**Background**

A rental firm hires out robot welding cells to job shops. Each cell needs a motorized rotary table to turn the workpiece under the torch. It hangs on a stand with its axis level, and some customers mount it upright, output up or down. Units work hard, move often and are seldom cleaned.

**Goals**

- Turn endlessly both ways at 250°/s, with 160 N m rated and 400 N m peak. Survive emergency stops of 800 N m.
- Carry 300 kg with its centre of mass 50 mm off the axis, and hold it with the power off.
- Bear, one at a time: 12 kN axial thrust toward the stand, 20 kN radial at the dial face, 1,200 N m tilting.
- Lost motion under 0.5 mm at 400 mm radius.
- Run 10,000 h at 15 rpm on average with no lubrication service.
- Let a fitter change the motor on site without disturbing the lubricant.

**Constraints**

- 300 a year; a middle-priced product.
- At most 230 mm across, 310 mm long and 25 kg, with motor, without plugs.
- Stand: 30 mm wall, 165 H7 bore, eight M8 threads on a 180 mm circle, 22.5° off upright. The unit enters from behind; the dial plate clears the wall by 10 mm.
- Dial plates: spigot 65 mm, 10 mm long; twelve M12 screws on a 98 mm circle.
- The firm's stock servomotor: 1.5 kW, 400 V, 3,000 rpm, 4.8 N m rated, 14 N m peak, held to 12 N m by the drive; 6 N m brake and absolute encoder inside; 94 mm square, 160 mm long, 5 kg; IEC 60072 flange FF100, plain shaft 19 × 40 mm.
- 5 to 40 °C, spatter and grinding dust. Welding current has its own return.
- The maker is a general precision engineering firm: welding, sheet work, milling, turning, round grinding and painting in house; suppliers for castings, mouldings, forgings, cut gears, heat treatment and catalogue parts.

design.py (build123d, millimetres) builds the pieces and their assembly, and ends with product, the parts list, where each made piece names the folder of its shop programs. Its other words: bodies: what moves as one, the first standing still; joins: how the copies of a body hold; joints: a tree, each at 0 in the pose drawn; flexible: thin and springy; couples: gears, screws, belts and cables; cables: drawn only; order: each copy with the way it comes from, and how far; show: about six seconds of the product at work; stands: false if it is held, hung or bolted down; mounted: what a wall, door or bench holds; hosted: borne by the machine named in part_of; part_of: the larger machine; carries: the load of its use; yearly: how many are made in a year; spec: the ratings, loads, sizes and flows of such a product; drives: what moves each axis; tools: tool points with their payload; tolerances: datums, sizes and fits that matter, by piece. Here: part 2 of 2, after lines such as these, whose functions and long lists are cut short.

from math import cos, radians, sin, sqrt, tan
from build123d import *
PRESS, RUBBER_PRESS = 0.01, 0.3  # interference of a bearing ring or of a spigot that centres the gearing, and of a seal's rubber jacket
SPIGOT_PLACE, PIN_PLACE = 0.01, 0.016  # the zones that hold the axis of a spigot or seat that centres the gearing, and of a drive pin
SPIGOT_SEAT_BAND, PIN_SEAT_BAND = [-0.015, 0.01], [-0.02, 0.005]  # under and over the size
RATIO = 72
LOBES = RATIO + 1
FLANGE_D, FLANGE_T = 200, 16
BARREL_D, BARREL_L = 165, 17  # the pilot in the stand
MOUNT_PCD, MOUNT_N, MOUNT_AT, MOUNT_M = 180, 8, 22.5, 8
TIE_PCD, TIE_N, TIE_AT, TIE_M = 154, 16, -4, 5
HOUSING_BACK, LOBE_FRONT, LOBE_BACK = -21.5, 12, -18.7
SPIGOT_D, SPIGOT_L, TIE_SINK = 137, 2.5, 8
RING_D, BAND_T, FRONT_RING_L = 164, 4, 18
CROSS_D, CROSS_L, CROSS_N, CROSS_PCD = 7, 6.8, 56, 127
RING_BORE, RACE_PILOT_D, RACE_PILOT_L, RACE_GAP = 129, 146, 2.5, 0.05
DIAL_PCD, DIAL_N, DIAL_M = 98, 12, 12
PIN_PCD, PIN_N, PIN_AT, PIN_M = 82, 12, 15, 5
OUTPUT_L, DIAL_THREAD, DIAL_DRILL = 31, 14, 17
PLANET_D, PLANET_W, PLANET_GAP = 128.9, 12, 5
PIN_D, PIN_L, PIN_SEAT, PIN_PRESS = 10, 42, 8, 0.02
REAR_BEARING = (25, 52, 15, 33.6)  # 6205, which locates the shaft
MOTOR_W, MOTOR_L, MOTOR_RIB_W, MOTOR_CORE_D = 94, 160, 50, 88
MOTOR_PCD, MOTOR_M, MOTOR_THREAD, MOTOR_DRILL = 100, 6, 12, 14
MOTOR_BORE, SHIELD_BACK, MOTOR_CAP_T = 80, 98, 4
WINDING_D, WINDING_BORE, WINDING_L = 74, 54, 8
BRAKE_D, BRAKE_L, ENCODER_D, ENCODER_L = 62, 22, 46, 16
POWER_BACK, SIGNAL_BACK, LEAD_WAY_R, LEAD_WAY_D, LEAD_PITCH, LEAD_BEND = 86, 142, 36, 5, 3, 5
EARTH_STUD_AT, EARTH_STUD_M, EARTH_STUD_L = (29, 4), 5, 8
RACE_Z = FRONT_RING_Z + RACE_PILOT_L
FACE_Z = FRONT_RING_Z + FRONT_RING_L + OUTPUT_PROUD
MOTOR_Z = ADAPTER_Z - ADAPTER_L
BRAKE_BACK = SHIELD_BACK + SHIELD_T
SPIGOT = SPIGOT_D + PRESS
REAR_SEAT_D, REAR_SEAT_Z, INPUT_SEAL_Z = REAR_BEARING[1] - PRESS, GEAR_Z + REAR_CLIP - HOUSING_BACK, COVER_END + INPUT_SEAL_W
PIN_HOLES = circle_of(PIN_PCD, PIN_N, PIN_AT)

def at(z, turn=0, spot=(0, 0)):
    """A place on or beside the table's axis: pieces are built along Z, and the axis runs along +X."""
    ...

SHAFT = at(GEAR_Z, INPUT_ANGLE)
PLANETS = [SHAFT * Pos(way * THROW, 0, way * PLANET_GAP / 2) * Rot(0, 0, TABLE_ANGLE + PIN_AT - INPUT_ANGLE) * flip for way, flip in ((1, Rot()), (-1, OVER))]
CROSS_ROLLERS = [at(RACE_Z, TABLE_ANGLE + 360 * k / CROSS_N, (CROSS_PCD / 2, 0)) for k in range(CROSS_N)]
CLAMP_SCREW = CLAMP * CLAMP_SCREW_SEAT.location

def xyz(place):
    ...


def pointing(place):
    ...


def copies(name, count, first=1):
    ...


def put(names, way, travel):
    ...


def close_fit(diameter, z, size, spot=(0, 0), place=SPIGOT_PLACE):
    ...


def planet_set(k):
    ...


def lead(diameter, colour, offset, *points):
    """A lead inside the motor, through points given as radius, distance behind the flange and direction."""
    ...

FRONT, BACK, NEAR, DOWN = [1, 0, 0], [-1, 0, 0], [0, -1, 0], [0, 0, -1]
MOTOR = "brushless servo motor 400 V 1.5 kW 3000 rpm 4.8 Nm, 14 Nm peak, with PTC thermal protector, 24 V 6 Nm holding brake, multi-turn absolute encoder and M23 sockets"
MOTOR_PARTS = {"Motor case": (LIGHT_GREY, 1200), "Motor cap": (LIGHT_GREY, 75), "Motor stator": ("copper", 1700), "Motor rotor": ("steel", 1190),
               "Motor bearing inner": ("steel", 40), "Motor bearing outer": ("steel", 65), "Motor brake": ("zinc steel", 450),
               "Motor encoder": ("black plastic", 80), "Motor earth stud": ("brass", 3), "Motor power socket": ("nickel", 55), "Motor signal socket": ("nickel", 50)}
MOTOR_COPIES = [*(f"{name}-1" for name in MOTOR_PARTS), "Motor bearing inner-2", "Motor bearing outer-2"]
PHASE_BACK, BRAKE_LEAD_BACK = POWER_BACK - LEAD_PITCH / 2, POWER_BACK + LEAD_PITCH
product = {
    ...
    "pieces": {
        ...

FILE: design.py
        "Input seal": {"bought": "radial shaft seal for 2 bar, form BABSL, 25 x 40 x 7 FKM", "material": "rubber FKM", "finish": "black rubber", "grams": 9},
        "Centre cap": {"bought": "sealing cap VK 65 x 8, FKM on steel", "material": "rubber FKM", "finish": "black rubber", "grams": 28},
        "O-ring": {"bought": "ORING 140x1.5", "material": "rubber FKM"},
        "Circlip": {"bought": "circlip DIN 471 25 x 1.2", "material": "spring steel", "finish": "blackened steel", "grams": 2, "flexible": True},
        "Bore circlip": {"bought": "circlip DIN 472 52 x 2", "material": "spring steel", "finish": "blackened steel", "grams": 8, "flexible": True},
        "Shaft washer": {"bought": "shim washer DIN 988 25 x 35 x 1", "material": "spring steel", "finish": "steel", "grams": 4},
        "Dowel": {"bought": "ISO2338 4x8"},
        # Sealed for life: a measured 135 ml of synthetic ISO VG 150 oil cover both planets with the axis upright, and bathe them in any position; the air left stays under 0.5 bar
        "Oil plug": {"bought": "ISO4026 M6x6", "finish": "zinc steel"},  # with locking sealant
        # Cap screws are class 12.9, the bright ones in zinc flake, and all but the mounting screws go in with threadlocker
        "Mounting screw": {"bought": "ISO4762 M8x40", "finish": "zinc steel", "hosted": True},
        "Keeper screw": {"bought": "ISO10642 M3x10"},
        "Race screw": {"bought": "ISO4762 M5x50"},
        "Cover screw": {"bought": "ISO4762 M5x60"},
        "Pin screw": {"bought": "ISO4762 M5x60"},  # with locking sealant, which shuts its through hole against the oil
        "Adapter screw": {"bought": "ISO4762 M6x25"},
        "Motor screw": {"bought": "ISO4762 M6x20", "finish": "zinc steel"},
        "Clamp screw": {"bought": "ISO4762 M6x20"},
        "Access screw": {"bought": "ISO7380 M5x8", "finish": "zinc steel"},
        **{name: {"bought": MOTOR, "finish": finish, "grams": grams} for name, (finish, grams) in MOTOR_PARTS.items()},
    },
    "bodies": {
        "frame": ["Cam housing-1"],
        "output": ["Output flange-1", "Centre cap-1", "Pin support ring-1", "Planet spacer-1", "Front bearing outer-1",
                   *copies("Crossed roller", CROSS_N), *copies("Drive pin", PIN_N), *copies("Drive bush", PIN_N), *copies("Pin screw", PIN_N)],
        "input": ["Eccentric shaft-1", "Shaft washer-1", "Shaft spacer-1", "Front bearing inner-1", "Rear bearing inner-1", "Slinger-1", "Clamp ring-1", "Clamp screw-1",
                  "Motor rotor-1", *copies("Eccentric bearing inner", 2), *copies("Circlip", 2), *copies("Motor bearing inner", 2)],
        "front planet": planet_set(1),
        "rear planet": planet_set(2),
    },
    "joins": [
        *[[name, "Output flange-1", "press"] for name in (*copies("Drive pin", PIN_N), "Centre cap-1", "Front bearing outer-1")],
        *[[name, "Eccentric shaft-1", "press"] for name in copies("Eccentric bearing inner", 2)],
        *[[name, "Eccentric shaft-1", "snap"] for name in copies("Circlip", 2)],
        *[[f"Eccentric bearing outer-{k}", f"Planet-{k}", "press"] for k in (1, 2)],
        *[[name, "Cam housing-1", "press"] for name in (*copies("Dowel", 2), "Rear race ring-1", "Rear cover-1")],
        *[[name, "Rear cover-1", "press"] for name in ("Dowel-3", "Input seal-1", "Rear bearing outer-1")],
        ["Bore circlip-1", "Rear cover-1", "snap"],
        ["Rear race ring-1", "Front race ring-1", "press"],
        ["Output seal-1", "Front race ring-1", "press"],
        ["Slinger-1", "Eccentric shaft-1", "press"],
        ["Clamp ring-1", "Eccentric shaft-1", "clamp"],
        ["Eccentric shaft-1", "Motor rotor-1", "clamp"],
    ],
    "joints": [
        {"name": "table", "type": "hinge", "on": "frame", "moves": "output", "at": xyz(at(RACE_Z)), "axis": FRONT},
        {"name": "motor", "type": "hinge", "on": "frame", "moves": "input", "at": xyz(SHAFT), "axis": FRONT},
        *[{"name": name, "type": "hinge", "on": "input", "moves": name, "at": xyz(place * Pos(0, 0, PLANET_W / 2)), "axis": FRONT}
          for name, place in zip(("front planet", "rear planet"), PLANETS)],
    ],
    # 72 rollers in 73 fixed lobes: each turn of the eccentrics moves the planets back by one roller, and the bushes pass that to the output
    "couples": [
        {"follows": "motor", "drive": "table", "ratio": -RATIO, "between": ["Planet-1", "Drive bush-1"]},
        {"follows": "front planet", "drive": "table", "ratio": LOBES, "between": ["Planet-1", "Drive bush-1"]},
        {"follows": "rear planet", "drive": "table", "ratio": LOBES, "between": ["Planet-2", "Drive bush-1"]},
    ],
    # The drive limits the motor to 12 N m. At 80% efficiency the two torques ask 2.8 and 6.9 N m of it, and at 64%, cold or from rest, 3.5 and 8.7
    # At rated torque seven rollers of the front planet carry, 570 N at most; its bearing takes 3.5 kN and the front shaft bearing 1.6 kN: L10 of the four, 6000 h at top speed
    # An emergency stop of 800 N m leaves lobes (1840 MPa) and bearings within their static ratings; the motor's brake gives about 510
    # Indexing duty: 15 rpm on average at rated torque lose 55 W through housing and stand; the 150 W of top speed are for the moves between stations
    "drives": [{"joint": "table", "by": ["Motor stator-1", "Motor rotor-1"], "rated": 160, "peak": 400, "speed": 250, "brake": True}],
    "tools": [{"on": "Output flange-1", "at": xyz(at(FACE_Z)), "payload_kg": 300}],
    # The servo drive stands in the cell's cabinet, and its two cables end at the motor's sockets
    # 400 V three-phase, 3.9 A rated, 9.8 A peak: 10 A fuses - drive with overload trip - power socket (30 A pins) - three leads - winding
    # Earth: cabinet - power socket - earth lead - stud in the motor's case - bare joint faces and screws - table; welding current needs a return of its own
    # 24 V, 0.5 A: drive's brake output - power socket - brake lead - spring-applied brake
    # 5 V, 0.15 A: drive's feedback input - signal socket - encoder lead - absolute encoder, which also reports the winding's PTC
    # The cell's stop button brakes the axis, drops the brake output and cuts the drive by two-channel safe torque off
    "cables": [
        *[lead(1.8, colour, k * LEAD_PITCH, (MOTOR_W / 2, PHASE_BACK, NEAR), (WINDING_D / 2, PHASE_BACK, NEAR)) for k, colour in ((-1, "brown"), (0, "black"), (1, "grey"))],
        *[lead(1.2, colour, k * LEAD_PITCH / 4, (MOTOR_W / 2, BRAKE_LEAD_BACK, NEAR), (LEAD_WAY_R + LEAD_BEND, BRAKE_LEAD_BACK, NEAR), (LEAD_WAY_R, BRAKE_LEAD_BACK + LEAD_BEND, BACK),
               (LEAD_WAY_R, BRAKE_BACK + LEAD_BEND, BACK), (BRAKE_D / 2, BRAKE_BACK + 2 * LEAD_BEND, NEAR)) for k, colour in ((-1, "red"), (1, "blue"))],
        lead(1.8, "green and yellow", EARTH_STUD_AT[1], (MOTOR_W / 2, BRAKE_LEAD_BACK, NEAR), (EARTH_STUD_AT[0] + EARTH_STUD_M / 2, SHIELD_BACK - EARTH_STUD_M / 2, NEAR)),
        lead(4, "orange", 0, (MOTOR_W / 2, SIGNAL_BACK, NEAR), (ENCODER_D / 2, SIGNAL_BACK, NEAR)),
    ],
    "order": [
        {"put": ["Cam housing-1"]},
        put("Dowel-1", FRONT, 15), put("Dowel-2", BACK, 15), put("O-ring-2", FRONT, 10),
        {"group": "output bearing", "steps": [
            {"put": ["Output flange-1"]},
            put(["Front bearing inner-1", "Front bearing outer-1"], BACK, 20),  # pressed by its outer ring, to the shoulder
            put(copies("Drive pin", PIN_N), BACK, 15),
            put("Rear race ring-1", BACK, 55),
            *[put(f"Crossed roller-{k + 1}", pointing(place * Rot(0, 45, 0)), 15) for k, place in enumerate(CROSS_ROLLERS)],
            put("O-ring-1", FRONT, 30), put("Front race ring-1", FRONT, 30), put(copies("Keeper screw", 2), BACK, 20), put("Output seal-1", FRONT, 20)]},
        put("@output bearing", FRONT, 50),
        put(copies("Race screw", TIE_N // 2), BACK, 60),
        # The rollers then go in one by one, down to retainer and spacer; grease holds the O-rings and the front retainer until they are shut in
        {"group": "shaft and front planet", "steps": [
            {"put": ["Planet-1"]},
            put(["Eccentric bearing inner-1", "Eccentric bearing outer-1"], FRONT, 20),
            put("Roller retainer-1", FRONT, 10), put("Eccentric shaft-1", BACK, 40), put("Shaft washer-1", FRONT, 20)]},
        put("@shaft and front planet", BACK, 60), put("Circlip-1", FRONT, 25),
        put(copies("Drive bush", PIN_N), BACK, 40),
        put(copies("Gear roller", RATIO), BACK, 40), put("Planet spacer-1", BACK, 70),
        {"group": "second planet", "steps": [{"put": ["Planet-2"]}, put(["Eccentric bearing inner-2", "Eccentric bearing outer-2"], BACK, 20)]},
        put("@second planet", BACK, 70),
        put(copies("Gear roller", RATIO, RATIO + 1), BACK, 20), put("Roller retainer-2", BACK, 55),
        put("Pin support ring-1", BACK, 55), put(copies("Pin screw", PIN_N), BACK, 70), put("Shaft spacer-1", BACK, 55),
        {"group": "cover", "steps": [
            {"put": ["Rear cover-1"]},
            put(["Rear bearing inner-1", "Rear bearing outer-1"], FRONT, 25),  # pressed by its outer ring, to the shoulder
            put("Bore circlip-1", FRONT, 15), put("O-ring-3", FRONT, 10), put("Dowel-3", BACK, 15)]},
        put("@cover", BACK, 60),
        put(copies("Cover screw", TIE_N // 2), BACK, 70),
        put("Circlip-2", BACK, 30), put("Input seal-1", BACK, 30), put("Centre cap-1", FRONT, 30),
        put("Oil plug-2", DOWN, 15), put("Oil plug-1", NEAR, 15),  # after the oil, which goes in with both holes turned up
        put("Slinger-1", BACK, 25),  # 1 mm short of the cover
        put("Clamp ring-1", BACK, 20), put("Motor adapter-1", BACK, 30), put(copies("Adapter screw", 4), BACK, 40),
        put(MOTOR_COPIES, BACK, 50), put(copies("Motor screw", 4), BACK, 30),
        put("Clamp screw-1", pointing(CLAMP_SCREW), 80),
        put("Access cover-1", NEAR, 15), put(copies("Access screw", 2), NEAR, 20),
        put(copies("Mounting screw", MOUNT_N), BACK, 50),
    ],
    "show": [{"move": {"table": 100}, "seconds": 1}, {"move": {"table": 200}, "seconds": 1},
             {"move": {"table": 560}, "seconds": 3, "steady": True}, {"move": {"table": 360}, "seconds": 1.5}],
    "carries": [{"on": ["Output flange-1"], "newtons": 12000, "way": BACK}],
    "stands": False,
    "mounted": ["Cam housing-1", *copies("Mounting screw", MOUNT_N)],
    "part_of": "robot welding cell",
    # The spigots that centre the shaft in the lobes, and the seats of the drive pins
    "tolerances": {
        "Cam housing": {"features": [{"at": [0, 0, z], "d": SPIGOT_D, "size": SPIGOT_SEAT_BAND} for z in (BARREL_L - SPIGOT_L / 2, HOUSING_BACK + SPIGOT_L / 2)]},
        "Rear race ring": {"features": [close_fit(SPIGOT, -SPIGOT_L / 2, "js5"), close_fit(RACE_PILOT_D + PRESS, BAND_T + RACE_PILOT_L / 2, "js5")]},
        "Front race ring": {"features": [close_fit(RACE_PILOT_D, RACE_PILOT_L / 2, "JS5")]},
        "Rear cover": {"features": [close_fit(SPIGOT, SPIGOT_L / 2, "js5"), close_fit(REAR_SEAT_D, REAR_SEAT_Z + REAR_BEARING[2] / 2, "JS6")]},
        "Output flange": {"features": [close_fit(PIN_D, PIN_SEAT / 2 - OUTPUT_L, PIN_SEAT_BAND, spot, PIN_PLACE) for spot in PIN_HOLES]},
    },
    "spec": {
        "grams": 15000 + 5000,
        "size": [FACE_Z - MOTOR_Z + MOTOR_L, FLANGE_D, FLANGE_D],
        "volts": 400, "watts": 1500,
        "mates": [["Cam housing-1", f"PCD {MOUNT_PCD}"], ["Output flange-1", f"PCD {DIAL_PCD}"], ["Motor adapter-1", f"PCD {MOTOR_PCD}"]],
        "loads": [{"joint": "table", "newton_metres": 400},
                  *[{"on": "Output flange-1", "newtons": newtons, "way": [0, 0, -1], "at": xyz(at(z))} for newtons, z in ((20000, FACE_Z), (3000, RACE_Z + 400))]],
    },
}
